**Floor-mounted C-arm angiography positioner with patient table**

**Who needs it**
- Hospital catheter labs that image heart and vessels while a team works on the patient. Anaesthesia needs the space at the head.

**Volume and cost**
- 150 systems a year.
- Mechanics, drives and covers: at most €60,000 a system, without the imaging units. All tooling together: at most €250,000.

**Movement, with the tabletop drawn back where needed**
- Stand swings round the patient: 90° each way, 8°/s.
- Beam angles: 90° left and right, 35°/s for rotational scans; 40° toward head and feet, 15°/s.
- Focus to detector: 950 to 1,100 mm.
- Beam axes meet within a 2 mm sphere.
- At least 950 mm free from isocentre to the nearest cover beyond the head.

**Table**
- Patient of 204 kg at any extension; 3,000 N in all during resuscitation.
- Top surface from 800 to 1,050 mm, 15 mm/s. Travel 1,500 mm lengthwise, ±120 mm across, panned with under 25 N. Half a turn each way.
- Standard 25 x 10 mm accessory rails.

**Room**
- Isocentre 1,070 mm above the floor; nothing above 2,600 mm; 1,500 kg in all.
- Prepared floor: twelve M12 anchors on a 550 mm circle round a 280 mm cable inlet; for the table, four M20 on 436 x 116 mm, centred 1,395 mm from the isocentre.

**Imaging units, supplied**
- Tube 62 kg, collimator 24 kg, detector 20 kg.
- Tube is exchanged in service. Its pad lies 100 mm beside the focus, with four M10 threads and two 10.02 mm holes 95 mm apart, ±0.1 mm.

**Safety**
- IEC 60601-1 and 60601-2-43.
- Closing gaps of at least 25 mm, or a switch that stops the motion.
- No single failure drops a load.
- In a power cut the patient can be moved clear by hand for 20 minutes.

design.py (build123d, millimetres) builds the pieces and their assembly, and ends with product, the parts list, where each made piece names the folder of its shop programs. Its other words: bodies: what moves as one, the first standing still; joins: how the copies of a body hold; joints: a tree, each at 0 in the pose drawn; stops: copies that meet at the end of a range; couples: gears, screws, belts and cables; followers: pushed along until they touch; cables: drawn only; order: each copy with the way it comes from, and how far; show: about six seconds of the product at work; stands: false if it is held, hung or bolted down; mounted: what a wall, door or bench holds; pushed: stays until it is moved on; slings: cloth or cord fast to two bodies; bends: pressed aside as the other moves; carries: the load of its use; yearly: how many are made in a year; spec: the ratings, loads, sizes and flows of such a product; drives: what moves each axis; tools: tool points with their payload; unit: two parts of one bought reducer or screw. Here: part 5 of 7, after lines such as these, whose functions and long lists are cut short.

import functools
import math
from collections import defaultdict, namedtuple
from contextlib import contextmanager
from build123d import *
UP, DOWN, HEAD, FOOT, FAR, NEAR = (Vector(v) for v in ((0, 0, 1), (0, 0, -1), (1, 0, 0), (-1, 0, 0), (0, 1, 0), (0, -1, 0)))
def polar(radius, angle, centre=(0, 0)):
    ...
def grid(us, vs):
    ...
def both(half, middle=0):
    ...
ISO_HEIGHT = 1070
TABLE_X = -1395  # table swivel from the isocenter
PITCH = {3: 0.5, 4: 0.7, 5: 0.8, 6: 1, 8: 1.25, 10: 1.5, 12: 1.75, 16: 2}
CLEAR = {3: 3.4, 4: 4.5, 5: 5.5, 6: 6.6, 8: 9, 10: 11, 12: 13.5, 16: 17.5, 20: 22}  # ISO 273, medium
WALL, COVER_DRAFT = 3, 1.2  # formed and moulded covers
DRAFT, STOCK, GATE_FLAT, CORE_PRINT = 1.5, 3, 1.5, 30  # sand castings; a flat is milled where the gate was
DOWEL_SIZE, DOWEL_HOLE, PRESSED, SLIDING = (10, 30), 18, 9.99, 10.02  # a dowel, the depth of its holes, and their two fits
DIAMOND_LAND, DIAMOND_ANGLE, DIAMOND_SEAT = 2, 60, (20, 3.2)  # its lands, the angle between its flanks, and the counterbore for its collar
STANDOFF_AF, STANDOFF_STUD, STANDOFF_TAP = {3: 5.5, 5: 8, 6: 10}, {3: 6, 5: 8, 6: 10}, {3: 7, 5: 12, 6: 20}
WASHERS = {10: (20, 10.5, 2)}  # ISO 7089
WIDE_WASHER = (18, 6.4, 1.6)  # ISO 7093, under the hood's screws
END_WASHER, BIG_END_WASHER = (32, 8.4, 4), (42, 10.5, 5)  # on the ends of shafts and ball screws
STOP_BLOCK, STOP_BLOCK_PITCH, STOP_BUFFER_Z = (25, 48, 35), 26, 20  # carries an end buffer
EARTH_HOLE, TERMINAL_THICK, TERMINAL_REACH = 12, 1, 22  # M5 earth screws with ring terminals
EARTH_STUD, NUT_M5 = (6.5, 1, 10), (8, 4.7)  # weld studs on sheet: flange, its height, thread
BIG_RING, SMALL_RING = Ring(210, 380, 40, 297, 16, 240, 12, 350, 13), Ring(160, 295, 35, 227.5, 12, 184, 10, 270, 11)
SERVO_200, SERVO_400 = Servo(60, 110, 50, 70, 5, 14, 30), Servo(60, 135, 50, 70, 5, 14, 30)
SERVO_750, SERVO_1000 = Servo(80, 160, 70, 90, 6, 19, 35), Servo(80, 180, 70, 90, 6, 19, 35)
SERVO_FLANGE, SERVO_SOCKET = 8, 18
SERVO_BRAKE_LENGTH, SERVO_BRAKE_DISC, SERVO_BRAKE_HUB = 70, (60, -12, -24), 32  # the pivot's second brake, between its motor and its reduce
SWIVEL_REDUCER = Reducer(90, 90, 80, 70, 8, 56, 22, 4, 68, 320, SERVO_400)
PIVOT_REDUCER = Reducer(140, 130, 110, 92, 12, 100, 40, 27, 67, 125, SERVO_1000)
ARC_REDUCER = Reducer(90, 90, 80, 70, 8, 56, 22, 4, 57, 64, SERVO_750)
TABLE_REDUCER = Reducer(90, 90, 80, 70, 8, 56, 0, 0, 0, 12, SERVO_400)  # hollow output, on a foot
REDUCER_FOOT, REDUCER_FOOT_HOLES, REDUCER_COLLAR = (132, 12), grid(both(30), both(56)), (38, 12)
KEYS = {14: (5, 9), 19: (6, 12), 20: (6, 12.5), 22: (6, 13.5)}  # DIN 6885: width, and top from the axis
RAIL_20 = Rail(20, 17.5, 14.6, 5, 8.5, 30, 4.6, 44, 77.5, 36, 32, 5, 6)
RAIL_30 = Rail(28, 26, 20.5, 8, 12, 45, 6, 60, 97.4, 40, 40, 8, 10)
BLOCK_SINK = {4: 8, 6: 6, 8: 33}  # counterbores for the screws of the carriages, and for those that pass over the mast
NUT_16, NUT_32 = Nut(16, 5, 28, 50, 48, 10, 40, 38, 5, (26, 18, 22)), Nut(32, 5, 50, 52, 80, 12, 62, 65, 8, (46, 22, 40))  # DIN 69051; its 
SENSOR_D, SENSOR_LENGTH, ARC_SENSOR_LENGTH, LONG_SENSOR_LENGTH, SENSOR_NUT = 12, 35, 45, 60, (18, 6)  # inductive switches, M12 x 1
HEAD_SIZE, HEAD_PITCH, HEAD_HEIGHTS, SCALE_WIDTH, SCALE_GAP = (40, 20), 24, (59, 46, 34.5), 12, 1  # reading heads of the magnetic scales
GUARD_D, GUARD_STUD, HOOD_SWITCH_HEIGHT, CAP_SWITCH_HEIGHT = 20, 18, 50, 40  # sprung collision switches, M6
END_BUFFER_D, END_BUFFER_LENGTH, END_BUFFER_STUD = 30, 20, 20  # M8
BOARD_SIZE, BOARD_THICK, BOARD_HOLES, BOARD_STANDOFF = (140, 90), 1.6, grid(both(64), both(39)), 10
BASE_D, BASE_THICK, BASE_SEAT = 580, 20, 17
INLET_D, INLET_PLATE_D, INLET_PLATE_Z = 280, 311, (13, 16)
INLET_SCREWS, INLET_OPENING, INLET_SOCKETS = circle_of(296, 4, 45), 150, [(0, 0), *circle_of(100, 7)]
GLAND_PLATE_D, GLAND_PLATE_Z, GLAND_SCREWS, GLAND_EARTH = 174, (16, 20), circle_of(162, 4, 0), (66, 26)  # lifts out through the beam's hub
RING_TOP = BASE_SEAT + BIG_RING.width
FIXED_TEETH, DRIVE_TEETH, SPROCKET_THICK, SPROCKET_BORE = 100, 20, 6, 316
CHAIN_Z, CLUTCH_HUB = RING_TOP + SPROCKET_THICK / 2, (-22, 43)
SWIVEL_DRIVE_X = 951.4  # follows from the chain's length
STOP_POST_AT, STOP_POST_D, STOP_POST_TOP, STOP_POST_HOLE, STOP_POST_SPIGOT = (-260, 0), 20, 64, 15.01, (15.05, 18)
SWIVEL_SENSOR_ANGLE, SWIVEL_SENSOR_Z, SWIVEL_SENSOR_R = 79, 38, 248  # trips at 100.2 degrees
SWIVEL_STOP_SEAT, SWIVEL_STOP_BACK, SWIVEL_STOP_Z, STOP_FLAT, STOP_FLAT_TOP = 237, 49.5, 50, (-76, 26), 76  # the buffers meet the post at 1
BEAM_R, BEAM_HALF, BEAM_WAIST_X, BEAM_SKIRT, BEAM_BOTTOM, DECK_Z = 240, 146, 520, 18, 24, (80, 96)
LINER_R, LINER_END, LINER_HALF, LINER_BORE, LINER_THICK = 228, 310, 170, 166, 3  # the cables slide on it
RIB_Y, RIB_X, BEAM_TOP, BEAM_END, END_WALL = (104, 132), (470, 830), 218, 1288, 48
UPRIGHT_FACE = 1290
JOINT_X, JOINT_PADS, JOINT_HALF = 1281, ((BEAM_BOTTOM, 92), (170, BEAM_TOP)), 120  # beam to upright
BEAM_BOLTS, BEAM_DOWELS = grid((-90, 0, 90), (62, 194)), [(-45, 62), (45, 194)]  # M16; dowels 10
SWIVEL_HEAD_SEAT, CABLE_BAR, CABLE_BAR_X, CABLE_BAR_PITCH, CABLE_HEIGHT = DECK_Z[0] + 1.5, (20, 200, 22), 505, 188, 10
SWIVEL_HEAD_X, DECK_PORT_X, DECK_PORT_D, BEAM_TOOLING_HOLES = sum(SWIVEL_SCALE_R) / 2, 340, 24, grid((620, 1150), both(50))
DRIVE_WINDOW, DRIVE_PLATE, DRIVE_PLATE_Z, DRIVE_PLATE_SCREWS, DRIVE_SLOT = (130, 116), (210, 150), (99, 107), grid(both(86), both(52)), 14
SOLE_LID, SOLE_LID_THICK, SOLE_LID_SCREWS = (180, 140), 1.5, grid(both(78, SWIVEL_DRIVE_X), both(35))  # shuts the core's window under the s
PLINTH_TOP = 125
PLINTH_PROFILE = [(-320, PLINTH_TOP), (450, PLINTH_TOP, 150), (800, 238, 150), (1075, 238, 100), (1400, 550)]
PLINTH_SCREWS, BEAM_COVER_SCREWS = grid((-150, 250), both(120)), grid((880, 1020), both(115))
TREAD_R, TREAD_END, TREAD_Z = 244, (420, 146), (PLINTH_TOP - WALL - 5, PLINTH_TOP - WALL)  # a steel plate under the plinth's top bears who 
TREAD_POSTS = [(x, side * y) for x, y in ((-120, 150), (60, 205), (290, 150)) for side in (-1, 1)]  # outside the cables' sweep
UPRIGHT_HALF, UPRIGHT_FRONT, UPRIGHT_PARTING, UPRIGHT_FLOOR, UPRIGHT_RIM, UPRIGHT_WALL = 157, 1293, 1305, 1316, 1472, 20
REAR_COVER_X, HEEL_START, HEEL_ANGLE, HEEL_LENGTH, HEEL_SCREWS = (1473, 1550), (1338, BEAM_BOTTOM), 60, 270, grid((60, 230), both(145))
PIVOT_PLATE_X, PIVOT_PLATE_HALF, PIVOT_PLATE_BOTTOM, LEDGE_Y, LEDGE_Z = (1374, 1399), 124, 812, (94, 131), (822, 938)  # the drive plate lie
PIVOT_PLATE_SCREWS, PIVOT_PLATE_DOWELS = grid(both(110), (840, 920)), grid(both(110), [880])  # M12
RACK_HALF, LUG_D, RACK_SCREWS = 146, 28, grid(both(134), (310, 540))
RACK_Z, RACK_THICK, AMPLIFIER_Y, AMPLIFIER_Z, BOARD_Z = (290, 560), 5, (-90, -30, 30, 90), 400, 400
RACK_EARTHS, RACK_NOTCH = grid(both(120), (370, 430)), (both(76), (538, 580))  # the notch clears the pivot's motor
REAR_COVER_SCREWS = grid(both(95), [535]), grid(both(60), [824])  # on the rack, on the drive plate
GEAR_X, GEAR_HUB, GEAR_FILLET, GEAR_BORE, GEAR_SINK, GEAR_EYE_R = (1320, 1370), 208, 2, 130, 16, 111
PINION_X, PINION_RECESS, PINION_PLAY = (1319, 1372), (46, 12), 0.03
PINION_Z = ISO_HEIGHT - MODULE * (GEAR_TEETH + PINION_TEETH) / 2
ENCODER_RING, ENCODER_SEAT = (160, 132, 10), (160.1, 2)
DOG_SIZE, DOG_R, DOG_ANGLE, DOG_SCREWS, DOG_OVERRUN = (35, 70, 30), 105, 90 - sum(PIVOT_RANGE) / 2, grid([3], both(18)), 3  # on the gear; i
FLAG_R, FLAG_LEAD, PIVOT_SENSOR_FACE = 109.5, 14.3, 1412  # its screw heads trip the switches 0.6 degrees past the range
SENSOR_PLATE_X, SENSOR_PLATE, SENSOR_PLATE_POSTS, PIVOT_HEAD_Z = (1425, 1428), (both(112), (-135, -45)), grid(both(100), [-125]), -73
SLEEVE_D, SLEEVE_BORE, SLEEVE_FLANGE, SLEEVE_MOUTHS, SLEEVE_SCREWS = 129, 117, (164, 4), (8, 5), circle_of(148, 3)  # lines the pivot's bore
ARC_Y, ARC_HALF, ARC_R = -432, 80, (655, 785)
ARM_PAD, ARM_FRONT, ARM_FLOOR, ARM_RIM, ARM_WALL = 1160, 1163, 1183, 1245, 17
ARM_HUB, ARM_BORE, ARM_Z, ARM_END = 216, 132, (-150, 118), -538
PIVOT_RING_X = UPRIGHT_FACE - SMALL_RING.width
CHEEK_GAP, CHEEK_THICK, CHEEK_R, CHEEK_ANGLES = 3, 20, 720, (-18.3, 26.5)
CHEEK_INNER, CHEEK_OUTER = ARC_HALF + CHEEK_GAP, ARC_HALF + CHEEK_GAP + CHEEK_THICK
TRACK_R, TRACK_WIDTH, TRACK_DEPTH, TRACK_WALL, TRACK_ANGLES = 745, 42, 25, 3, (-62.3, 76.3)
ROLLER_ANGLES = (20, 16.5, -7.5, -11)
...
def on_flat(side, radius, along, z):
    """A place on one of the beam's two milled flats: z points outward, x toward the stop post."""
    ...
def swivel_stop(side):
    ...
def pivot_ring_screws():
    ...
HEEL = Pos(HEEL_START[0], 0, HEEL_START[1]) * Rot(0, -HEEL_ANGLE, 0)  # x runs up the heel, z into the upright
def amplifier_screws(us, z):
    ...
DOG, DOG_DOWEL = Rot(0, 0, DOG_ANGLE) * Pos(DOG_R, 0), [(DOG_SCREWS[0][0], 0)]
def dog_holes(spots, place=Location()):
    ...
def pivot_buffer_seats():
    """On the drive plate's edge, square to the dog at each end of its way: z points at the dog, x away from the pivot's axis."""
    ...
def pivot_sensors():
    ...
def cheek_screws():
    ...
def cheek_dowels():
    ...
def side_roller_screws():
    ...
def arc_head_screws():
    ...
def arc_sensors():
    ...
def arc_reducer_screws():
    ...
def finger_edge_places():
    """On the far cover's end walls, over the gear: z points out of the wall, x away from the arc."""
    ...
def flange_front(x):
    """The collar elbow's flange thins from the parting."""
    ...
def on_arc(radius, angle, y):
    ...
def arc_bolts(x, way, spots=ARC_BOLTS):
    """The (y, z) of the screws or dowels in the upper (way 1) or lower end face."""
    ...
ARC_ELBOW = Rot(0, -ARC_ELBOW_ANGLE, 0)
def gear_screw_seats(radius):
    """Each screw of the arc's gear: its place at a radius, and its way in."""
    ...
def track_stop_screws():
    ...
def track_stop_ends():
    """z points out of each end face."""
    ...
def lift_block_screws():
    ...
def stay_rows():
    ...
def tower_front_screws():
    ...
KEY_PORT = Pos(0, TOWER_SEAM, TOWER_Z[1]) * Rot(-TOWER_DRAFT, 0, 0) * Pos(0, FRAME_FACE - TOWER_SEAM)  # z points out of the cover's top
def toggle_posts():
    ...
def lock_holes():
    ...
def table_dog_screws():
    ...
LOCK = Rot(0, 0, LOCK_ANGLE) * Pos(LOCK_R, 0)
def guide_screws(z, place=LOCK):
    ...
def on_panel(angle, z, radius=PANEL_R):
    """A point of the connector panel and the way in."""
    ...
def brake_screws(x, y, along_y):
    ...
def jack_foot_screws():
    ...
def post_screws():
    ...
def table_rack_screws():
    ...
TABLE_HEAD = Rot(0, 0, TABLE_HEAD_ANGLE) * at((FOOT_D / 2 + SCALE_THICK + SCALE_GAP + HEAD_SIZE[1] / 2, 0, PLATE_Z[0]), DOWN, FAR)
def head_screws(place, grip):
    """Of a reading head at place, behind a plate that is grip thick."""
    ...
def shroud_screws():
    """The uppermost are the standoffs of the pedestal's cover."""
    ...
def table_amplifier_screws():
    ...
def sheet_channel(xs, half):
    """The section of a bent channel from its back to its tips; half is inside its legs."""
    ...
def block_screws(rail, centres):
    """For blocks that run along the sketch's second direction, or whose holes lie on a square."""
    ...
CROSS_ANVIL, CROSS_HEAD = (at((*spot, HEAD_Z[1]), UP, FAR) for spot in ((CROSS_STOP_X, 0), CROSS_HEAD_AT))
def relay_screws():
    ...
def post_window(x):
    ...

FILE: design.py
def from_middle(span, xs):
    """Those that lie on a valance, from its middle."""
    return [x - sum(span) / 2 for x in xs if span[0] < x < span[1]]


def make_valance(span=VALANCE_X):
    """A channel, about the middle of its length; its back lies on y = 0."""
    half, t = (span[1] - span[0]) / 2, VALANCE_THICK
    with BuildPart() as valance:
        prism(rect((0, VALANCE_LIP), VALANCE_Z) - rect((t, VALANCE_LIP), (VALANCE_Z[0] + t, VALANCE_Z[1] - t)), "x", both(half))
        drill(on("y", 0, grid(from_middle(span, VALANCE_SCREWS), [SIDE_RAIL_Z])), FAR, CLEAR[5], t)
        for x in from_middle(span, RAIL_POSTS):
            pocket(post_window(x), "y", (0, t))
    return valance.part


def make_head_valance():
    return make_valance(HEAD_VALANCE_X)


def make_seam_strap():
    width, height, thick = SEAM_STRAP
    with BuildPart() as strap:
        prism(rect(both(width / 2), (VALANCE_Z[0], VALANCE_Z[0] + height), 3), "y", (-thick, 0))
    return strap.part


def make_end_valance():
    """Wraps the frame's foot end."""
    with BuildPart() as valance:
        prism(sheet_channel(END_VALANCE_X, END_VALANCE_HALF), "z", END_VALANCE_Z)
        drill(on("x", END_VALANCE_X[0], END_VALANCE_SCREWS), HEAD, CLEAR[5], SHROUD_THICK)
        pocket(post_window(RAIL_POSTS[0]), "y", ALL)
    return valance.part


def accessory_rail(span, screws, d=6):
    """Its back lies on y = 0, its face toward -y."""
    thick, height = ACCESSORY_RAIL
    with BuildPart() as rail:
        prism(rect((-thick, 0), both(height / 2), 1), "x", span)
        countersink(on("y", -thick, grid(screws, [0])), FAR, d, thick)
    return rail.part


def make_side_rail():
    return accessory_rail(SIDE_RAIL_X, SIDE_RAIL_SCREWS, 8)


def make_low_rail():
    return accessory_rail(LOW_RAIL_X, LOW_RAIL_SCREWS)


def make_head_rail():
    return accessory_rail(HEAD_RAIL_X, HEAD_RAIL_SCREWS)


def make_rail_clamp():
    """Hangs on a rail whose face is y = 0 and whose middle is z = 0."""
    xs, ys, zs = RAIL_CLAMP
    with BuildPart() as clamp:
        prism(rect(xs, ys, 5), "z", zs)
        block(ALL, (-0.2, ACCESSORY_RAIL[0]), (zs[0], ACCESSORY_RAIL[1] / 2), Mode.SUBTRACT)
        drill([(0, CLAMP_BORE_Y, zs[1])], DOWN, POLE_D + 0.1, zs[1] - CLAMP_BORE_FLOOR)
        drill([(CLAMP_SET_X, ys[0], 0)], FAR, 8, -ys[0])
        drill([(xs[1], CLAMP_BORE_Y, 8)], FOOT, 8, xs[1])
    return clamp.part


def make_pole_tube():
    with BuildPart() as tube:
        prism(disc(POLE_D) - disc(POLE_ROD + 1), "z", (SIDE_RAIL_Z + CLAMP_BORE_FLOOR, POLE_JOINT))
    return tube.part


def make_pole_collar():
    d, height, seat = POLE_COLLAR
    with BuildPart() as collar:
        turned([(POLE_D / 2 + 0.05, -seat), (d / 2 - 1, -seat), (d / 2, 1 - seat), (d / 2, height - seat - 1), (d / 2 - 1, height - seat), (POLE_ROD / 2 + 0.05, height - seat), (POLE_ROD / 2 + 0.05, 0), (POLE_D / 2 + 0.05, 0)])
        drill([(0, -d / 2, (height - seat) / 2)], FAR, 5, d / 2)
    return collar.part


def make_pole_rod():
    with BuildPart() as rod:
        prism(disc(POLE_ROD), "z", (POLE_JOINT - POLE_OVERLAP, POLE_TOP))
    return rod.part


def hook_line():
    """The wire's middle line in (x, z): straight over the rod, then down and round into a hook at each end."""
    drop = polar(30, -60, (HOOK_REACH, 0))
    centre = polar(HOOK_R, 30, drop)
    half = [*path([(0, 0), (HOOK_REACH, 0, 12), drop], False), arc_edge(HOOK_R, 210, 390, centre)]
    return Wire([*half, *(e.mirror(Plane.YZ) for e in half)])


def make_pole_hook():
    line = Plane.XZ * hook_line()
    with BuildPart() as hook:
        sweep(Plane(line @ 0, z_dir=line % 0) * disc(HOOK_WIRE), line)
    return hook.part


# ==== Where each copy stands, on which link, and in what order it goes in

HERE, ISOCENTER, TABLE = Location(), Pos(0, 0, ISO_HEIGHT), Pos(TABLE_X, 0, 0)
SCREW_NAMES = {"ISO4762": "Cap screw", "ISO7380": "Button screw", "ISO10642": "Countersunk screw", "ISO4026": "Set screw"}
CAP, BUTTON, COUNTERSUNK, SET = SCREW_NAMES
PLACES, BODIES, FASTENERS, JOINS, STEPS, LINKS = defaultdict(list), defaultdict(list), {}, [], [[]], [("floor", HERE)]


def xyz(vector):
    return [round(c, 4) + 0 for c in Vector(vector)]


def threads(taps, male=False):
    return [{"male": male, "d": d, "pitch": (*fine, PITCH.get(d))[0], "from": xyz(p), "to": xyz(Vector(p) + way * depth)} for points, way, d, depth, *fine in taps for p in points]


def stud(d, length, *fine, start=0):
    return threads([([(0, 0, start)], DOWN, d, length, *fine)], True)


@contextmanager
def link(body, frame):
    LINKS.append((body, frame))
    yield
    LINKS.pop()


def step(names, way, travel, **words):
    STEPS[-1].append({"put": names, "from": xyz(way), "travel": travel, **words})
    return names

@contextmanager
def group(name, way, travel):
    STEPS.append([])
    yield
    steps = STEPS.pop()
    STEPS[-1].append({"group": name, "steps": steps})
    step(["@" + name], way, travel)


def copies(kind, places, body=None):
    """Sets copies on the link that is being built, or on another body that it carries."""
    first = len(PLACES[kind])
    PLACES[kind] += [LINKS[-1][1] * place for place in (places if isinstance(places, list) else [places])]
    names = [f"{kind}-{k + 1}" for k in range(first, len(PLACES[kind]))]
    BODIES[body or LINKS[-1][0]] += names
    return names


def put(kind, places=HERE, way=UP, travel=60, body=None, **joins):
    """joins: how it is fixed, and to which copies, as glue=["Arc-1"]."""
    names = step(copies(kind, places, body), way, travel)
    JOINS.extend([name, other, how] for how, others in joins.items() for name in names for other in others)
    return names


def wind(kind, place):
    STEPS[-1].append({"put": copies(kind, place), "in_place": "wound"})
    return STEPS[-1][-1]["put"]


def screws(standard, d, length, seats, way, travel=None):
    """Screws driven along way."""
    kind = f"{SCREW_NAMES[standard]} M{d}x{length}"
    FASTENERS[kind] = {"bought": f"{standard} M{d}x{length}", "finish": "zinc steel" if standard == CAP else "stainless steel"}
    put(kind, [at(p, -way) for p in seats], -way, travel or length + 15)


def standoffs(d, length, seats, way):
    kind, af = f"Standoff M{d}x{length:g}", STANDOFF_AF[d]
    FASTENERS[kind] = {"bought": f"male-female hexagon standoff M{d} x {length:g} + {STANDOFF_STUD[d]}, {af} across flats, steel", "material": "steel", "finish": "zinc steel", "grams": round(0.006 * af * af * length, 1),
                       "threads": stud(d, STANDOFF_STUD[d]) + threads([([(0, 0, length)], DOWN, d, standoff_tap(d, length))])}
    put(kind, [at(p, way) for p in seats], way, 60)


def spacers(length, seats, way, outer=16, bore=6.6, travel=20):
    kind = f"Spacer {outer}x{length}"
    FASTENERS[kind] = {"bought": f"spacer sleeve {outer} x {bore} x {length}, stainless", "material": "stainless steel", "finish": "stainless steel", "grams": round(0.0062 * (outer**2 - bore**2) * length)}
    put(kind, [at(p, way) for p in seats], way, travel)


def washers(d, seats, way):
    FASTENERS[f"Washer M{d}"] = {"bought": f"ISO7089 M{d}", "finish": "zinc steel"}
    put(f"Washer M{d}", [at(p, way) for p in seats], way, 20)
    return [p + way * WASHERS[d][2] for p in seats]


def points_of(place, points):
    return [(place * Pos(p)).position for p in points]


def way_of(place):
    return place.z_axis.direction


def screwed_in(kind, places, travel):
    """Parts that go in along their own axes, each from the side that its z points to."""
    for place in places:
        put(kind, place, way_of(place) * math.copysign(1, travel), abs(travel))


def close_shaft(point, way, d=8):
    """A washer and a screw on a shaft's end, which points along way."""
    kind, washer, length = {8: ("Shaft end washer", END_WASHER, 20), 10: ("Large end washer", BIG_END_WASHER, 25)}[d]
    put(kind, at(point, way), way, 20)
    screws(BUTTON, d, length, [Vector(point) + way * washer[2]], -way)


def dowels(points, way, pressed_in):
    """Half of each stands out along way."""
    put("Dowel", [at(p - way * (DOWEL_SIZE[1] / 2), way) for p in points], way, press=pressed_in)


def fit_head(kind, place, grip, length):
    put(kind, place, way_of(place), 20)
    screws(CAP, 4, length, head_screws(place, grip), way_of(place))


def fit_stop(place, buffered=True):
    put("Stop block", place, way_of(place), 40)
    screws(COUNTERSUNK, 8, 45, stop_screws(place, STOP_BLOCK[2]), -way_of(place))
    screwed_in("End buffer", [place * at((STOP_BLOCK[0] / 2, 0, STOP_BUFFER_Z), HEAD)] * buffered, END_BUFFER_STUD + 5)


def earth(place):
    put("Earth terminal", place, way_of(place), 20)
    screws(CAP, 5, 8, points_of(place, [(0, 0, TERMINAL_THICK)]), -way_of(place))


def earth_on_stud(place, sheet):
    put("Earth stud", place, way_of(place), 20, weld=sheet)
    put("Earth terminal", place * Pos(0, 0, EARTH_STUD[1]), way_of(place), 20)
    put("Nut M5", place * Pos(0, 0, EARTH_STUD[1] + TERMINAL_THICK), way_of(place), 20)


def fit_sockets(kinds, places, grip):
    for kind, place in zip(kinds, places):
        screwed_in(kind, [place], 20)
    screwed_in("Thin nut M20", [place * at((0, 0, -grip), DOWN) for place in places], 15)


def fit_ring(name, place, moving):
    step(copies(name + " outer ring", place) + copies(name + " inner ring", place, moving), way_of(place), 50)


def fit_servo(name, servo, place, body, between=0):
    """between: the length of what its screws pass through on their way to the thread."""
    step(copies(name, place) + copies(name + " rotor", place, body), -way_of(place), servo.shaft_length + 5)
    screws(CAP, servo.screw, SERVO_FLANGE + between + 12 - 4 * (name == "Lift servo"), points_of(place, on("z", -SERVO_FLANGE, servo_holes(servo))), way_of(place))


def motor_place(reducer, place):
    return place * at((reducer.neck, 0, -reducer.height / 2), FOOT, FAR if reducer.shaft else NEAR)


def fit_reducer(name, reducer, place, way, output=None, motor=None):
    """The housing, with its input on the rotor's body and its output on the shaft's."""
    axis = name.lower()
    step(copies(name + " reducer", place) + copies(name + " reducer input", motor or motor_place(reducer, place), axis + " rotor") + copies(name + " reducer output", output or place, axis + " shaft"), way, 80)


def fit_board(centre, way, across):
    place = at(centre, way, across)
    standoffs(3, BOARD_STANDOFF, points_of(place, on("z", 0, BOARD_HOLES)), way)
    put("IO board", place * Pos(0, 0, BOARD_STANDOFF), way, 20)
    screws(BUTTON, 3, 8, points_of(place, on("z", BOARD_STANDOFF + BOARD_THICK, BOARD_HOLES)), -way)


def fit_guides(name, rail, bases, way, along, holes, blocks, screw_length):
    """Rails whose bases lie at bases and face way, each with its carriages at blocks, which are on another body."""
    places = [at(p, way, along) for p in bases]
    for place in places:
        rails = copies(name + " rail", place)
        runners = copies(name + " block", [place * Pos(x, 0) for x in blocks[1]], blocks[0])
        covered = any(abs(x - hole) < (rail.block_length + SOCKET_HEADS[rail.screw][0]) / 2 for x in blocks[1] for hole in holes)
        step(rails + runners * (not covered), way, 20)
        screws(CAP, rail.screw, screw_length, points_of(place, on("z", rail.height - rail.sink, grid(holes, [0]))), -way)
        if covered:  # the blocks run on once the rail is screwed down
            step(runners, along, holes[-1] - blocks[1][0] + 100)


SWIVEL_DRIVE, PIVOT_DRIVE = at((SWIVEL_DRIVE_X, 0, DRIVE_PLATE_Z[1]), DOWN, HEAD), at((PIVOT_PLATE_X[1], 0, PINION_Z), FOOT, DOWN)
PIVOT_BRAKE = motor_place(PIVOT_REDUCER, PIVOT_DRIVE)
PIVOT_MOTOR = PIVOT_BRAKE * Pos(0, 0, -SERVO_BRAKE_LENGTH)
ARC_DRIVE = at((ARC_PINION_X, ARC_Y - CHEEK_INNER + ARC_REDUCER.height, 0), FAR, on_arc(1, ARC_MOTOR_ANGLE, 0))
ARC_MOTOR = motor_place(ARC_REDUCER, ARC_DRIVE) * Rot(0, 0, 180)  # its sockets look up
LIFT_DRIVE, TABLE_DRIVE = at((0, FRAME_FACE, LIFT_MOTOR_Z), DOWN, HEAD), Pos(JACK_X, 0, PLATE_Z[1] + TABLE_REDUCER.height)
RACK_TERMINALS = [at(p, HEAD, UP) for p in on("x", UPRIGHT_RIM + RACK_THICK, RACK_EARTHS)]
TABLE_TERMINALS = [at(p, NEAR, UP) for p in on("y", TABLE_RACK_Y, TABLE_RACK_EARTHS)]
CHEEK_TERMINAL, TUBE_TERMINAL = at(on("y", ARC_Y + CHEEK_INNER, [CHEEK_EARTH])[0], NEAR, HEAD), at((TUBE_ARM_X[0], *TUBE_ARM_EARTH), FOOT, UP)
FRAME_TERMINAL, HEAD_TERMINAL = at(on("y", FRAME_WEB[1], [FRAME_EARTH])[0], FAR, UP), at((*HEAD_EARTH, HEAD_Z[0]), DOWN, NEAR)
GLAND_TERMINAL = Rot(0, 0, GLAND_EARTH[1]) * at((GLAND_EARTH[0], 0, GLAND_PLATE_Z[1]), UP, FOOT)
CARRIAGE_TERMINAL, END_TERMINAL = at((*CARRIAGE_EARTH, CARRIAGE_Z[1]), UP, FOOT), at((SIDE_X[0], *END_EARTH), HEAD, NEAR)
PANEL_STUD, COVER_STUD = at(*on_panel(*PANEL_EARTH), UP), at((COVER_EARTH[0], PEDESTAL_THICK - PEDESTAL_HALF, COVER_EARTH[1]), FAR, HEAD)
COVER_PLACES = [Pos(PEDESTAL_MID, 0, 0) * Rot(0, 0, a) for a in (0, 180)]
TABLE_AMPLIFIER = at((TABLE_AMPLIFIER_AT[0], BRACE_THICK - MAST_HALF, TABLE_AMPLIFIER_AT[1]), FAR, HEAD)
TABLE_BACKUP = at((TABLE_AMPLIFIER_AT[0], MAST_HALF - BRACE_THICK, TABLE_AMPLIFIER_AT[1]), NEAR, HEAD)
ARC_HEAD = at(sum(on("y", ARC_Y - CHEEK_INNER, arc_head_screws()), Vector()) / 2, FAR, on_arc(1, ARC_HEAD_ANGLE + 90, 0))


def build_floor():
    put("Baseplate")
    put("Stop post", Pos(*STOP_POST_AT, BASE_THICK), press=["Baseplate-1"])
    put("Inlet plate")
    screws(COUNTERSUNK, 3, 10, on("z", INLET_PLATE_Z[1], INLET_SCREWS), DOWN)
    put("Swivel scale", Pos(0, 0, BASE_THICK), glue=["Baseplate-1"])
    fit_ring("Floor bearing", Pos(0, 0, BASE_SEAT), "L-arm")
    put("Fixed sprocket", Pos(0, 0, RING_TOP))
    screws(CAP, 12, 60, on("z", RING_TOP + SPROCKET_THICK, outer_holes(BIG_RING)), DOWN)


def fit_glands():
    """Through the beam's hub, as it is done on site."""
    low, high = GLAND_PLATE_Z
    with group("glands", UP, 120):
        put("Gland plate")
        for place in grommet_places():
            put("Split grommet", place, place.x_axis.direction)
        kinds = {0: "Anode socket", 1: "Gantry socket", 3: "Coolant coupling", 4: "Coolant coupling", 6: "Detector socket", 7: "Stop loop socket"}
        fit_sockets(kinds.values(), [Pos(*INLET_SOCKETS[k], high) for k in kinds], high - low)
        earth(GLAND_TERMINAL)
    screws(CAP, 4, 10, on("z", high, GLAND_SCREWS), DOWN)


def build_beam():
    with group("beam", UP, 120):
        dowels(on("x", JOINT_X, BEAM_DOWELS), HEAD, put("Beam"))
        for side in (-1, 1):
            fit_stop(swivel_stop(side))
            screwed_in("Limit switch", [on_flat(side, SWIVEL_SENSOR_R, 0, SWIVEL_SENSOR_Z)], 45)
            screwed_in("Thin nut M12", [on_flat(side, SWIVEL_STOP_SEAT, 0, SWIVEL_SENSOR_Z)], 20)
        put("Sole lid", Pos(0, 0, BEAM_BOTTOM - SOLE_LID_THICK), DOWN)
        screws(BUTTON, 5, 12, on("z", BEAM_BOTTOM - SOLE_LID_THICK, SOLE_LID_SCREWS), UP)
        put("Swivel reading head", at((SWIVEL_HEAD_X, 0, SWIVEL_HEAD_SEAT), DOWN, FAR), DOWN)
        screws(CAP, 4, 20, on("z", DECK_Z[1] - 4, grid([SWIVEL_HEAD_X], both(HEAD_PITCH / 2))), DOWN)
    screws(CAP, 12, 50, on("z", DECK_Z[1] - 13, inner_holes(BIG_RING)), DOWN)
    with group("swivel drive", UP, 200):
        put("Swivel drive plate", Pos(SWIVEL_DRIVE_X, 0, DRIVE_PLATE_Z[0]))
        fit_reducer("Swivel", SWIVEL_REDUCER, SWIVEL_DRIVE, UP)
        screws(CAP, 8, 20, on("z", DRIVE_PLATE_Z[0], reducer_holes(SWIVEL_REDUCER, 0, (SWIVEL_DRIVE_X, 0))), UP)
        fit_servo("Servo 400 W", SERVO_400, motor_place(SWIVEL_REDUCER, SWIVEL_DRIVE), "swivel rotor")
        with link("swivel shaft", Pos(SWIVEL_DRIVE_X, 0, CHAIN_Z)):
            put("Clutch sprocket", way=DOWN, travel=80)
            close_shaft((0, 0, CLUTCH_HUB[0]), DOWN)
    wind("Chain", Pos(0, 0, CHAIN_Z))  # drawn in and closed through the hand holes
    screws(CAP, 10, 25, washers(10, on("z", DRIVE_PLATE_Z[1], drive_plate_screws()), UP), DOWN)
    put("Cable bar", Pos(0, 0, DECK_Z[1]))
    screws(CAP, 5, 30, on("z", DECK_Z[1] + CABLE_BAR[2], cable_bar_screws()), DOWN)
    with link("floor", HERE):
        fit_glands()
    put("Deck liner", Pos(0, 0, DECK_Z[1]))


def build_pivot_drive():
    front, back = PIVOT_PLATE_X
    put("Pivot drive plate")
    screwed_in("End buffer", pivot_buffer_seats(), END_BUFFER_STUD + 5)
    fit_reducer("Pivot", PIVOT_REDUCER, PIVOT_DRIVE, HEAD)
    screws(CAP, 12, 30, on("x", front + 13, reducer_holes(PIVOT_REDUCER, 0, (0, PINION_Z))), HEAD)
    step(copies("Pivot brake", PIVOT_BRAKE) + copies("Pivot brake shaft", PIVOT_BRAKE, "pivot rotor"), -way_of(PIVOT_BRAKE), SERVO_1000.shaft_length + 5)
    fit_servo("Servo 1 kW", SERVO_1000, PIVOT_MOTOR, "pivot rotor", SERVO_BRAKE_LENGTH)
    with link("pivot shaft", Pos(0, 0, PINION_Z)):
        put("Pivot pinion", at((PINION_X[1], 0, 0), FOOT, DOWN), FOOT)
        close_shaft((PINION_X[0] + PINION_RECESS[1], 0, 0), FOOT, 10)


def fit_pivot_sensors():
    standoffs(5, SENSOR_PLATE_X[0] - PIVOT_PLATE_X[1], on("x", PIVOT_PLATE_X[1], SENSOR_PLATE_POSTS), HEAD)
    with group("pivot sensors", HEAD, 140):
        put("Sensor plate")
        fit_head("Reading head", at((SENSOR_PLATE_X[0], 0, PIVOT_HEAD_Z), FOOT, FAR), SENSOR_PLATE_X[1] - SENSOR_PLATE_X[0], 12)
        put("Limit switch", [at(p, FOOT) for p in on("x", PIVOT_SENSOR_FACE, pivot_sensors())], HEAD)
        put("Thin nut M12", [at(p, HEAD) for p in on("x", SENSOR_PLATE_X[1], pivot_sensors())], HEAD, 25)
    screws(CAP, 5, 12, on("x", SENSOR_PLATE_X[1], SENSOR_PLATE_POSTS), FOOT)


def build_upright():
    upright = put("Upright", way=HEAD)
    screws(CAP, 16, 70, on("x", UPRIGHT_FLOOR, BEAM_BOLTS), FOOT)
    fit_ring("Turntable bearing", at((UPRIGHT_FACE, 0, ISO_HEIGHT), FOOT, FAR), "pivot")
    screws(CAP, 10, 40, on("x", PIVOT_RING_X + SMALL_RING.sink, pivot_ring_screws()), HEAD)
    with link("pivot", ISOCENTER):
        gear, dog = put("Pivot gear", at((UPRIGHT_FACE, 0, 0), HEAD, FAR), HEAD, 200), at((GEAR_X[1], 0, 0), HEAD, FAR) * DOG
        screws(CAP, 10, 80, on("x", GEAR_X[1] - GEAR_SINK, inner_holes(SMALL_RING)), FOOT)
        put("Encoder ring", at((GEAR_X[1] - ENCODER_SEAT[1], 0, 0), HEAD), HEAD, 130, glue=gear)
        with group("pivot dog", HEAD, 60):
            dowels(dog_holes(DOG_DOWEL, dog), FOOT, put("Pivot dog", dog, HEAD))
        screws(CAP, 10, 50, dog_holes(DOG_SCREWS, dog * Pos(0, 0, DOG_SIZE[2])), FOOT)  # their heads work the limit switches
    dowels(on("x", PIVOT_PLATE_X[0], PIVOT_PLATE_DOWELS), HEAD, upright)
    with group("pivot drive", HEAD, 180):
        build_pivot_drive()
    screws(CAP, 12, 50, on("x", PIVOT_PLATE_X[1], PIVOT_PLATE_SCREWS), FOOT)
    with link("L-arm", ISOCENTER):
        fit_pivot_sensors()
    rack = UPRIGHT_RIM + RACK_THICK
    with group("amplifiers", HEAD, 120):
        put("Amplifier rack", Pos(UPRIGHT_RIM, 0, 0))
        put("Servo amplifier", [at((UPRIGHT_RIM, y, AMPLIFIER_Z), FOOT, FAR) for y in AMPLIFIER_Y], FOOT)
        screws(CAP, 4, 12, on("x", rack, amplifier_screws(AMPLIFIER_Y, AMPLIFIER_Z)), FOOT)
        fit_board((rack, 0, BOARD_Z), HEAD, FAR)
        for place in RACK_TERMINALS:
            earth(place)
    screws(CAP, 6, 16, on("x", rack, RACK_SCREWS), FOOT)
    for x, spots in zip((rack, PIVOT_PLATE_X[1]), REAR_COVER_SCREWS):
        standoffs(5, REAR_COVER_X[1] - WALL - x, on("x", x, spots), HEAD)


def cover_l_arm():
    put("Heel plate", HEEL, HEAD, 200)
    screws(BUTTON, 5, 12, points_of(HEEL, on("z", -2, HEEL_SCREWS)), way_of(HEEL))
    put("Rear cover", way=HEAD, travel=100)
    screws(BUTTON, 5, 12, on("x", REAR_COVER_X[1], sum(REAR_COVER_SCREWS, [])), FOOT)
    liner, top = DECK_Z[1] + LINER_THICK, PLINTH_PROFILE[2][1]
    spacers(TREAD_Z[0] - liner, on("z", liner, TREAD_POSTS), UP, 15, 5.3)
    put("Tread plate")
    screws(COUNTERSUNK, 5, 35, on("z", TREAD_Z[1], TREAD_POSTS), DOWN)
    put("Plinth cover", travel=230)
    screws(BUTTON, 5, 8, on("z", PLINTH_TOP, PLINTH_SCREWS), DOWN)
    standoffs(5, top - WALL - BEAM_TOP, on("z", BEAM_TOP, BEAM_COVER_SCREWS), UP)
    put("Beam cover", travel=230)
    screws(BUTTON, 5, 12, on("z", top, BEAM_COVER_SCREWS), DOWN)


def fit_rollers(side):
    inward, inner, outer = NEAR * side, ARC_Y + side * CHEEK_INNER, ARC_Y + side * CHEEK_OUTER
    for k, (p, a) in enumerate(zip(on("y", inner, ROLLER_SPOTS), ROLLER_ANGLES)):
        place = at(p, inward, on_arc(1, a, 0))
        put("Cam follower", place, inward, 60, clamp=put("Track wiper", place, inward, 30) if k in (0, 3) else [])
    put("Thin nut M16", [at(p, -inward) for p in on("y", outer, ROLLER_SPOTS)], -inward, 20)
    places = [at(on_arc(TRACK_R, a, inner), inward, on_arc(1, a, 0)) for a in SIDE_ROLLER_ANGLES]
    put("Roller shim", [place * Pos(0, 0, -CHEEK_THICK - SHIM_THICK) for place in places], -inward, 20)
    put("Side roller", places, -inward, 55)
    screws(CAP, 6, 20, on("y", outer + side * (SHIM_THICK + SIDE_ROLLER_FLANGE[2]), side_roller_screws()), inward)


def build_arc():
    arc = put("Arc")
    dowels(on("x", ARC_TOP_X, arc_bolts(ARC_TOP_X, 1, ARC_DOWELS)) + on("x", ARC_BOTTOM_X, arc_bolts(ARC_BOTTOM_X, -1, ARC_DOWELS)), FOOT, arc)
    for side, name in ((-1, "near"), (1, "far")):
        floor = ARC_Y + side * (ARC_HALF - TRACK_DEPTH)
        put("Raceway", Pos(0, floor, 0) * Rot(0, -sum(TRACK_ANGLES) / 2, 0) * Rot(90 - 90 * side, 0, 0), FAR * side, glue=["Arc-1"])
        middle, tilt = floor + side * TRACK_DEPTH / 2, Rot(0, -sum(TRACK_STOP_ANGLES) / 2, 0)
        with group(f"{name} lower stop", FAR * side, 60):
            put("Track stop", Pos(0, middle, 0) * tilt * Rot(90 + 90 * side, 0, 0) * tilt.inverse())
            screwed_in("Track buffer", [Pos(0, middle, 0) * track_stop_ends()[1]], 20)
        screws(COUNTERSUNK, 6, 35, on("y", floor + side * TRACK_DEPTH, track_stop_screws()), NEAR * side)
        upper = at(on_arc(TRACK_R, UPPER_STOP_ANGLE, middle), FAR, on_arc(1, UPPER_STOP_ANGLE + 90, 0))
        with group(f"{name} upper stop", FAR * side, 60):
            put("Upper track stop", upper, glue=arc)
            screwed_in("Track buffer", [upper * at((UPPER_STOP_X[0], 0, 0), FOOT)], 20)
    put("Arc scale", at((0, ARC_SCALE_Y[1], 0), NEAR, HEAD), on_arc(1, sum(ARC_SCALE_ANGLES) / 2, 0), glue=["Arc-1"])
    put("Arc gear", at((0, ARC_GEAR_Y, 0), NEAR, HEAD), FAR)
    for seat, inward in gear_screw_seats(ARC_GEAR_SINK[1]):
        screws(COUNTERSUNK, 6, 20, [seat], inward)


def build_collar():
    far, near = ARC_Y + CHEEK_OUTER, ARC_Y - CHEEK_OUTER
    put("Far cheek")
    fit_rollers(1)
    put("Collar tie", [at(p, FAR) for p in on("y", ARC_Y, TIE_SPOTS)], NEAR)
    screws(CAP, 10, 40, on("y", far, TIE_SPOTS), NEAR)
    put("Arc limit switch", [at(p, NEAR) for p in on("y", ARC_SENSOR_FACE, arc_sensors())], FAR, 60)
    put("Thin nut M12", [at(p, FAR) for p in on("y", far - SENSOR_NUT[1], arc_sensors())], FAR, 20)
    earth(CHEEK_TERMINAL)
    with link("arc", ISOCENTER), group("arc", NEAR, 200):
        build_arc()
    with group("near cheek", NEAR, 200):
        put("Near cheek")
        fit_rollers(-1)
        shaft = at(ARC_DRIVE.position, FAR, HEAD)
        fit_reducer("Arc", ARC_REDUCER, ARC_DRIVE, FAR, shaft, ARC_MOTOR)
        screws(CAP, 8, 35, on("y", near, arc_reducer_screws()), FAR)
        fit_servo("Servo 750 W", SERVO_750, ARC_MOTOR, "arc rotor")
        with link("arc shaft", ISOCENTER):
            pinion = shaft * Pos(0, 0, ARC_REDUCER.shoulder)
            put("Arc pinion", pinion, FAR)
            close_shaft((pinion * Pos(0, 0, ARC_PINION_WIDTH)).position, FAR)
        fit_head("Reading head", ARC_HEAD, CHEEK_THICK, 30)
        put("Cable bush", at(on("y", near, [COLLAR_ELBOW_AT])[0], FAR), NEAR, 30)
    screws(CAP, 10, 40, on("y", near, TIE_SPOTS), FAR)

def build_pivot():
    dowels(on("x", ARM_PAD, cheek_dowels()), FOOT, put("Offset arm", way=FOOT))
    screws(CAP, 10, 100, on("x", ARM_SCREW_SEAT, inner_holes(SMALL_RING)), HEAD)
    put("Pivot sleeve", at((ARM_FRONT, 0, 0), HEAD, FAR), FOOT, 230)
    screws(BUTTON, 4, 12, on("x", ARM_FRONT - SLEEVE_FLANGE[1], SLEEVE_SCREWS), HEAD)
    standoffs(5, ARM_FRONT - DRUM_X[0] - WALL, on("x", ARM_FRONT, DRUM_SCREWS), FOOT)
    with group("collar", FOOT, 100):
        build_collar()
    screws(CAP, 10, 100, on("x", ARM_RIM - 11, cheek_screws()), FOOT)
    standoffs(5, DRUM_X[1] - ARM_RIM, on("x", ARM_RIM, LID_SCREWS), HEAD)
    put("Upper arm lid", travel=220)
    put("Lower arm lid", way=DOWN, travel=220)
    screws(BUTTON, 5, 12, on("x", DRUM_X[1] + 2, LID_SCREWS), FOOT)
    for kind, way, spots in (("Far collar cover", FAR, COLLAR_SCREWS), ("Near collar cover", NEAR, COLLAR_SCREWS + ELBOW_SCREWS)):
        standoffs(5, COLLAR_HALF - WALL - CHEEK_OUTER, on("y", ARC_Y + way.Y * CHEEK_OUTER, spots), way)
        put(kind, way=way, travel=130)
        screws(BUTTON, 5, 12, on("y", ARC_Y + way.Y * COLLAR_HALF, COLLAR_SCREWS), -way)
    for place in finger_edge_places():
        put("Finger edge", place, way_of(place), 10, glue=["Far collar cover-1"])
    standoffs(5, DRUM_END_STANDOFF, on("y", ARM_END + GATE_FLAT, DRUM_END_SCREWS), NEAR)
    put("Pivot end cover", way=NEAR, travel=260)
    screws(BUTTON, 5, 12, on("y", ARM_END + GATE_FLAT - DRUM_END_STANDOFF - WALL - 0.35, DRUM_END_SCREWS), FAR)
    put("Collar elbow", way=NEAR)
    screws(BUTTON, 5, 20, [(x, flange_front(x) - 0.12, z) for x, z in ELBOW_SCREWS], FAR)
    put("Pivot cover", way=(FOOT + FAR * 0.15).normalized(), travel=200)
    screws(BUTTON, 5, 12, on("x", DRUM_X[0], DRUM_SCREWS), HEAD)


def fit_tube_cover(kind, side):
    mounts = tube_cover_mounts(side)
    put(kind, way=FAR * side, travel=520 if side < 0 else 260)
    put("Wide washer", [m * Pos(0, 0, WALL) for m in mounts], way_of(mounts[0]), 20)
    screws(BUTTON, 6, 12, [m.position + way_of(m) * (WALL + WIDE_WASHER[2]) for m in mounts], -way_of(mounts[0]))


def build_tube():
    with group("tube", FOOT, 60):
        put("X-ray tube")
        put("Collimator")
        screws(CAP, 6, 20, on("z", TUBE_PORT_Z + 10, COLLIMATOR_SCREWS), DOWN)
        with group("tube arm", HEAD, 60):
            arm, (beside_focus, at_focus) = put("Tube arm"), on("x", TUBE_ARM_X[0], TUBE_DOWELS)
            dowels([at_focus], FOOT, arm)
            put("Diamond pin", at(beside_focus + HEAD * DIAMOND_SEAT[1], FOOT, FAR), FOOT, press=arm)  # its lands stand square to the line to the dowel
        screws(CAP, 10, 45, on("x", TUBE_ARM_X[1] - 11, TUBE_BOLTS), FOOT)
        earth(TUBE_TERMINAL)
        screwed_in("Hood switch", hood_switches(-1) + hood_switches(1), 20)
        put("Hood tray", way=DOWN, travel=30)
        fit_tube_cover("Near tube cover", -1)
    screws(CAP, 12, 50, on("x", TUBE_ARM_X[0] + 13, arc_bolts(ARC_BOTTOM_X, -1)), HEAD)
    fit_tube_cover("Far tube cover", 1)
    top = COLLIMATOR_TOP + CAP_PLATE_THICK
    put("Cap plate", Pos(0, 0, COLLIMATOR_TOP))
    screws(CAP, 5, 20, on("z", top, CAP_PLATE_SCREWS), DOWN)
    for cover, turn in (("Near tube cover-1", 0), ("Far tube cover-1", 180)):
        put("Cap seal", Rot(0, 0, turn), travel=30, glue=[cover])
    seat = CAP_Z[1] - WALL - CAP_SWITCH_HEIGHT
    standoffs(6, seat - top, on("z", top, CAP_MOUNTS), UP)
    put("Cap switch", [Pos(x, y, seat) for x, y in CAP_MOUNTS])
    put("Tube cap", travel=80)
    screws(BUTTON, 6, 8, on("z", CAP_Z[1], CAP_MOUNTS), DOWN)
    for kind, way, skin in (("Lower arm cover", DOWN, ARCH_Z[0]), ("Upper arm cover", UP, ARM_COVER_TOP)):
        put(kind, way=way + NEAR * (0.06 if way == DOWN else 0), travel=110)
        screws(BUTTON, 4, 20, on("z", skin + 0.04 * way.Z, TUBE_ARM_SCREWS), -way)
    JOINS.append([*wind("Arch trim", HERE), "Near tube cover-1", "glue"])
    with group("hose saddle", -on_arc(1, ARC_ELBOW_ANGLE, 0), 160):
        put("Hose saddle", ARC_ELBOW)
        step(copies("Hose swivel", ARC_ELBOW) + copies("Hose elbow", ARC_ELBOW, "hose swivel"), NEAR, 40)
        for side in (-1, 1):
            screws(BUTTON, 5, 12, points_of(ARC_ELBOW, on("z", side * ELBOW_D / 2, CUFF_SCREWS)), way_of(ARC_ELBOW) * -side)
    screws(BUTTON, 5, 40, points_of(ARC_ELBOW, on("x", SADDLE_FACE, SADDLE_SCREWS)), on_arc(1, ARC_ELBOW_ANGLE, 0))


def build_lift():
    axis, front, back = Pos(0, FRAME_FACE, 0), FRAME_WEB[1], BRACKET_SEATS[1]
    with group("lift", FOOT, 60):
        put("Lift frame")
        fit_guides("Lift", RAIL_20, [(x, FRAME_FACE, 0) for x in both(LIFT_RAIL_X)], NEAR, UP, LIFT_RAIL_SCREWS, ("arc", LIFT_BLOCK_Z), 20)
        put("Limit switch", [at(p, NEAR) for p in on("y", FRAME_WEB[0] - 2, LIFT_SENSORS)], FAR)
        put("Thin nut M12", [at(p, FAR) for p in on("y", front, LIFT_SENSORS)], FAR, 30)
        earth(FRAME_TERMINAL)
        with group("lift screw", NEAR, 80):
            with link("arc", ISOCENTER):
                put("Nut block")
                nut = at((0, FRAME_FACE, NUT_BLOCK_Z[1]), DOWN, HEAD)
                step(copies("Lift ball nut", nut) + copies("Lift safety nut", nut * safety_seat(NUT_16)) + copies("Lift screw", axis, "lift screw"), UP, 120)
                screws(CAP, 5, 20, on("z", NUT_BLOCK_Z[1] + NUT_16.thick, nut_holes(NUT_16, (0, FRAME_FACE))), DOWN)
            put("Lift screw support", axis, UP, 70)
            put("Lift coupling", axis, UP, body="lift screw")
            fit_servo("Lift servo", SERVO_200, LIFT_DRIVE, "lift screw")
            with link("lift screw", ISOCENTER * axis):
                for points, way, d, depth in coupling_taps():
                    screws(SET, d, round(depth - 1), points, way)
                close_shaft((0, 0, LIFT_THREAD[0]), DOWN)  # the lift's upper end stop
        screws(CAP, 6, 20, on("y", front, SUPPORT_SCREWS), NEAR)
        with link("arc", ISOCENTER):
            put("Lift bracket", way=NEAR)
            screws(CAP, 5, 20, on("y", back, lift_block_screws()), FAR)
            screws(CAP, 6, 30, on("y", back, NUT_BLOCK_SCREWS), FAR)
    with link("arc", ISOCENTER):
        screws(CAP, 12, 35, on("x", BRACKET_SEATS[0], arc_bolts(ARC_TOP_X, 1)), HEAD)
    put("Detector carrier", way=DOWN)
    screws(CAP, 8, 25, on("z", CARRIER_Z[0] + 8.5, FRAME_FEET), UP)
    put("Detector", way=DOWN)
    screws(CAP, 8, 25, on("z", CARRIER_Z[1], DETECTOR_SCREWS), DOWN)
    put("Scatter grid", way=DOWN)
    screws(COUNTERSUNK, 4, 16, on("z", DETECTOR_FACE - GRID_THICK, GRID_SCREWS), UP)
    put("Detector band", way=DOWN, travel=130)
    standoffs(5, BAND_Z[0] - SKIRT_Z[0] - WALL, on("z", BAND_Z[0], SKIRT_SCREWS), DOWN)
    put("Detector skirt", way=DOWN, travel=90)
    screws(BUTTON, 5, 12, on("z", SKIRT_Z[0], SKIRT_SCREWS), UP)
    put("Bumper face", way=DOWN, glue=put("Detector bumper", way=DOWN, glue=["Detector skirt-1"]))


def cover_lift():
    front, inside, (low, high) = FRAME_WEB[1], TOWER_BACK + WALL, stay_rows()
    put("Tower stay", [Pos(0, front, STAY_Z[0]) * Rot(0, 180, 0), Pos(0, front, STAY_Z[1])], FAR)
    screws(CAP, 6, 16, on("y", front + STAY_THICK, grid(both(STAY_MOUNT_X), STAY_Z)), NEAR)
    standoffs(5, front - inside, on("y", front, grid(both(STAY_BACK_X), (low, high)) + grid(both(STAY_STRIP_X), [high])), NEAR)
    standoffs(5, FRAME_FACE - inside, on("y", FRAME_FACE, grid(both(STAY_STRIP_X), [low])), NEAR)
    standoffs(5, TOWER_FRONT[0] - WALL - front - STAY_THICK, on("y", front + STAY_THICK, tower_front_screws()), FAR)
    put("Lift strip", Pos(0, inside, 0), UP, 640)
    screws(BUTTON, 5, 12, on("y", inside - STRIP_THICK, grid(both(STAY_STRIP_X), (low, high))), FAR)
    with group("lift back cover", UP, 680):
        back_cover = put("Lift back cover")
        put("Strip keeper", Pos(0, inside, 0), FAR)
        screws(BUTTON, 5, 8, on("y", TOWER_BACK, KEEPER_SCREWS), FAR)
    put("Sealing lip", [Pos(0, TOWER_BACK - 1, 0) * Rot(0, 0, a) for a in (0, 180)], NEAR, glue=back_cover)
    screws(BUTTON, 5, 12, on("y", TOWER_BACK, grid(both(STAY_BACK_X), (low, high))), FAR)
    front_cover = put("Lift front cover", way=FAR, travel=170)
    put("Key plug", KEY_PORT, way_of(KEY_PORT), 15, press=front_cover)
    screws(BUTTON, 5, 12, on("y", TOWER_FRONT[0], tower_front_screws()), NEAR)
    standoffs(5, DETECTOR_COVER_TOP[0] - WALL - CARRIER_Z[1], on("z", CARRIER_Z[1], DETECTOR_COVER_SCREWS), UP)
    put("Detector cover", travel=140)
    screws(BUTTON, 5, 12, on("z", DETECTOR_COVER_TOP[0], DETECTOR_COVER_SCREWS), DOWN)
    with link("arc", ISOCENTER):
        standoffs(5, BRACKET_SEATS[2] - BRACKET_COVER_X[0] - WALL, on("x", BRACKET_SEATS[2], BRACKET_SCREWS), FOOT)
        put("Bracket cover", way=FOOT, travel=300)
        screws(BUTTON, 5, 12, on("x", BRACKET_COVER_X[0], BRACKET_SCREWS), HEAD)
        put("Bracket pad", Pos(BRACKET_COVER_X[1], 0, BRACKET_COVER_Z[0]) * Rot(0, COVER_DRAFT, 0), DOWN, travel=30, glue=["Bracket cover-1"])


def build_foot():
    floor = put("Floor plate")
    foot = put("Table foot", weld=floor)
    put("Lock bush", [Pos(*spot) for spot in lock_holes()], press=foot)
    put("Table scale", Pos(0, 0, TABLE_SCALE_Z), glue=foot)
    posts = put("Stop post", [Pos(*spot, FLOOR_THICK) for spot in toggle_posts()], press=floor)
    put("Post buffer", Pos(*toggle_posts()[1], FLOOR_THICK), press=posts[1:])
    put("Swivel toggle", Pos(0, 0, FLOOR_THICK), body="toggle")
    collar = Pos(0, 0, FLOOR_THICK + TOGGLE_THICK + TOGGLE_PLAY)
    put("Shaft collar", collar)
    screws(SET, 6, 6, points_of(collar, shaft_collar_taps()[0][0]), HEAD)
    with group("table bearing", UP, 60):
        fit_ring("Turntable bearing", Pos(0, 0, FOOT_SEAT), "pedestal")
        with link("pedestal", TABLE):
            put("Table dog", Pos(0, 0, FOOT_SEAT), DOWN)
            screws(COUNTERSUNK, 10, 30, on("z", FOOT_SEAT - TOGGLE_THICK, table_dog_screws()), UP)
    screws(CAP, 10, 40, on("z", FOOT_SEAT + SMALL_RING.width - SMALL_RING.sink, outer_holes(SMALL_RING)), DOWN)


def build_pedestal():
    turn = Rot(0, 0, JACK_KEY_ANGLE)
    with link("floor", TABLE):
        build_foot()
    put("Swivel hub", Pos(0, 0, PLATE_Z[0] - HUB_THICK))
    with group("pedestal", UP, 100):
        plate = put("Pedestal plate")
        mast = put("Mast", travel=110, weld=plate)
        put("Mast brace", [Pos(0, y, 0) for y in both(MAST_HALF - BRACE_THICK / 2)], HEAD, weld=plate + mast)
        put("Bolt guide", LOCK * Pos(0, 0, PLATE_Z[0]), DOWN)
        screws(CAP, 8, 30, guide_screws(PLATE_Z[1] - 9), DOWN)
        step(copies("Swivel lock", LOCK * Pos(0, 0, PLATE_Z[1])) + copies("Lock bolt", LOCK * Pos(0, 0, PLATE_Z[1]), "swivel lock"), UP, 80)
        fit_guides("Mast", RAIL_30, [(MAST_SEAT, y, 0) for y in both(MAST_RAIL_Y)], FOOT, UP, MAST_RAIL_SCREWS, ("table lift", SLIDE_BLOCK_Z), 30)
        put("Long limit switch", [at(p, FOOT) for p in on("x", SLIDE_X[1] + 2, MAST_SENSORS)], FOOT, 70)
        put("Thin nut M12", [at(p, FOOT, UP) for p in on("x", MAST_X[0], MAST_SENSORS)], FOOT, 50)
        put("Slide shroud", travel=600)
        for way in (NEAR, FAR):
            screws(BUTTON, 5, 12, on("y", way.Y * (MAST_HALF + SHROUD_THICK), shroud_screws()[:-1]), -way)
        fit_head("Swivel reading head", TABLE_HEAD, PLATE_Z[1] - PLATE_Z[0], 35)
    screws(CAP, 10, 40, on("z", PLATE_Z[1] - 11, inner_holes(SMALL_RING)), DOWN)
    with group("table drive", UP, 450):
        fit_reducer("Table", TABLE_REDUCER, TABLE_DRIVE, UP, TABLE_DRIVE * turn)
        fit_servo("Servo 400 W", SERVO_400, motor_place(TABLE_REDUCER, TABLE_DRIVE), "table rotor")
    screws(CAP, 8, 30, on("z", PLATE_Z[1] + REDUCER_FOOT[1], jack_foot_screws()), DOWN)
    put("Cover post", [Pos(PEDESTAL_MID, 0, PLATE_Z[1]) * Rot(0, 0, a) * Pos(-POST_REACH, 0) for a in (0, 180)])
    screws(CAP, 6, 16, on("z", PLATE_Z[1] + SHEET_BRACKET, post_screws()), DOWN)
    put("Table rack")
    screws(CAP, 6, 16, on("z", PLATE_Z[1] + SHEET_BRACKET, table_rack_screws()), DOWN)
    middle = sum(TABLE_RACK_X) / 2
    put("Servo amplifier", TABLE_AMPLIFIER, FAR)
    screws(CAP, 4, 30, on("y", -MAST_HALF, table_amplifier_screws()), FAR)
    put("Backup supply", TABLE_BACKUP, HEAD, 220)
    screws(CAP, 4, 30, on("y", MAST_HALF, table_amplifier_screws()), NEAR)
    put("Safety relay", at((middle, TABLE_RACK_Y + SHEET_BRACKET, RELAY_Z), FAR, HEAD), UP, 200)
    put("Cord grip", Pos(middle, 0, 0), NEAR)
    for spot, grip, length in zip(relay_screws(), (0, 5), (12, 16)):
        screws(CAP, 4, length, on("y", TABLE_RACK_Y - grip, [spot]), FAR)
    fit_board((middle, TABLE_RACK_Y, TABLE_BOARD_Z), NEAR, HEAD)
    for place in TABLE_TERMINALS:
        earth(place)
    with group("connector panel", NEAR, 40):
        earth_on_stud(PANEL_STUD, put("Connector panel"))
        kinds = ("Control socket", "Bus socket", "Grip socket", "Bulkhead socket", "Mains socket", "Stop loop socket")
        fit_sockets(kinds, [at(point, -way, way.cross(UP)) for point, way in (on_panel(a, z, PANEL_R + PANEL_THICK) for a, z in PANEL_SOCKETS)], PANEL_THICK + 0.7)
    for a in PANEL_SCREW_ANGLES:
        point, way = on_panel(a, sum(PLATE_Z) / 2, PANEL_R + PANEL_THICK)
        screws(BUTTON, 5, 12, [point], way)
    with link("table lift", TABLE):
        with group("lift head", UP, 560):
            head = put("Head plate")
            slide = put("Lift slide", way=DOWN, weld=head)
            for way in (NEAR, FAR):
                put("Lift gusset", Pos(way * (sum(GUSSET_Y) / 2)), way, weld=head + slide)
            put("Push tube", Pos(JACK_X, 0, JACK_NUT_Z), DOWN)
            screws(CAP, 8, 45, on("z", HEAD_Z[1], nut_holes(NUT_32, (JACK_X, 0))), DOWN)
            with group("jack screw", DOWN, 140):
                nut = Pos(JACK_X, 0, JACK_NUT_Z)
                step(copies("Table ball nut", nut) + copies("Table safety nut", nut * safety_seat(NUT_32)) + copies("Table screw", Pos(JACK_X, 0, 0) * turn, "table shaft"), UP, 60)
                with link("table shaft", TABLE * Pos(JACK_X, 0, JACK_TOP)):  # the table's upper end stop
                    close_shaft((0, 0, 0), UP, 10)
            screws(CAP, 8, 30, on("z", JACK_NUT_Z - NUT_32.thick, nut_holes(NUT_32, (JACK_X, 0))), UP)
            put("Cross brake", at((CROSS_BRAKE_X, 0, HEAD_Z[1]), UP, FAR))
            screws(CAP, 6, 35, on("z", HEAD_Z[0], brake_screws(CROSS_BRAKE_X, 0, True)), UP)
            fit_stop(CROSS_ANVIL, False)
            fit_head("Cross reading head", CROSS_HEAD, HEAD_Z[1] - HEAD_Z[0], 35)
            earth(HEAD_TERMINAL)
        screws(CAP, 8, 35, on("x", SLIDE_X[0] + BLOCK_SINK[8], block_screws(RAIL_30, grid(both(MAST_RAIL_Y), SLIDE_BLOCK_Z))), HEAD, SLIDE_THICK + 15)
    with link("table shaft", TABLE * TABLE_DRIVE):
        screws(SET, 6, 6, points_of(turn, [(KEYS[20][1] + 6, 0, REDUCER_COLLAR[1] / 2)]), -turn.x_axis.direction, 320)  # on the key
    put("Bellows", Pos(PEDESTAL_MID, 0, 0), UP, 330, "table lift", glue=["Head plate-1"])


def cover_pedestal():
    end = PEDESTAL_X[1] - PEDESTAL_MID
    seats = [(grid([PEDESTAL_MID + way.X * POST_REACH], [0]), way, end - POST_REACH) for way in (FOOT, HEAD)]
    seats += [([(x, way.Y * y)], way, PEDESTAL_HALF - y) for way in (NEAR, FAR) for x, y in zip(both(PEDESTAL_SCREW_X, PEDESTAL_MID), (MAST_HALF + SHROUD_THICK, MAST_HALF))]
    for spots, way, reach in seats:
        standoffs(5, reach - PEDESTAL_THICK, on("z", PEDESTAL_SCREW_Z, spots), way)
    for place, name in zip(COVER_PLACES, ("head cover", "foot cover")):
        with group(name, place.x_axis.direction, 360):
            earth_on_stud(place * COVER_STUD, put("Pedestal cover", place, glue=["Bellows-1"]))
    for spots, way, reach in seats:
        screws(BUTTON, 5, 12, [p + way * reach for p in on("z", PEDESTAL_SCREW_Z, spots)], -way)
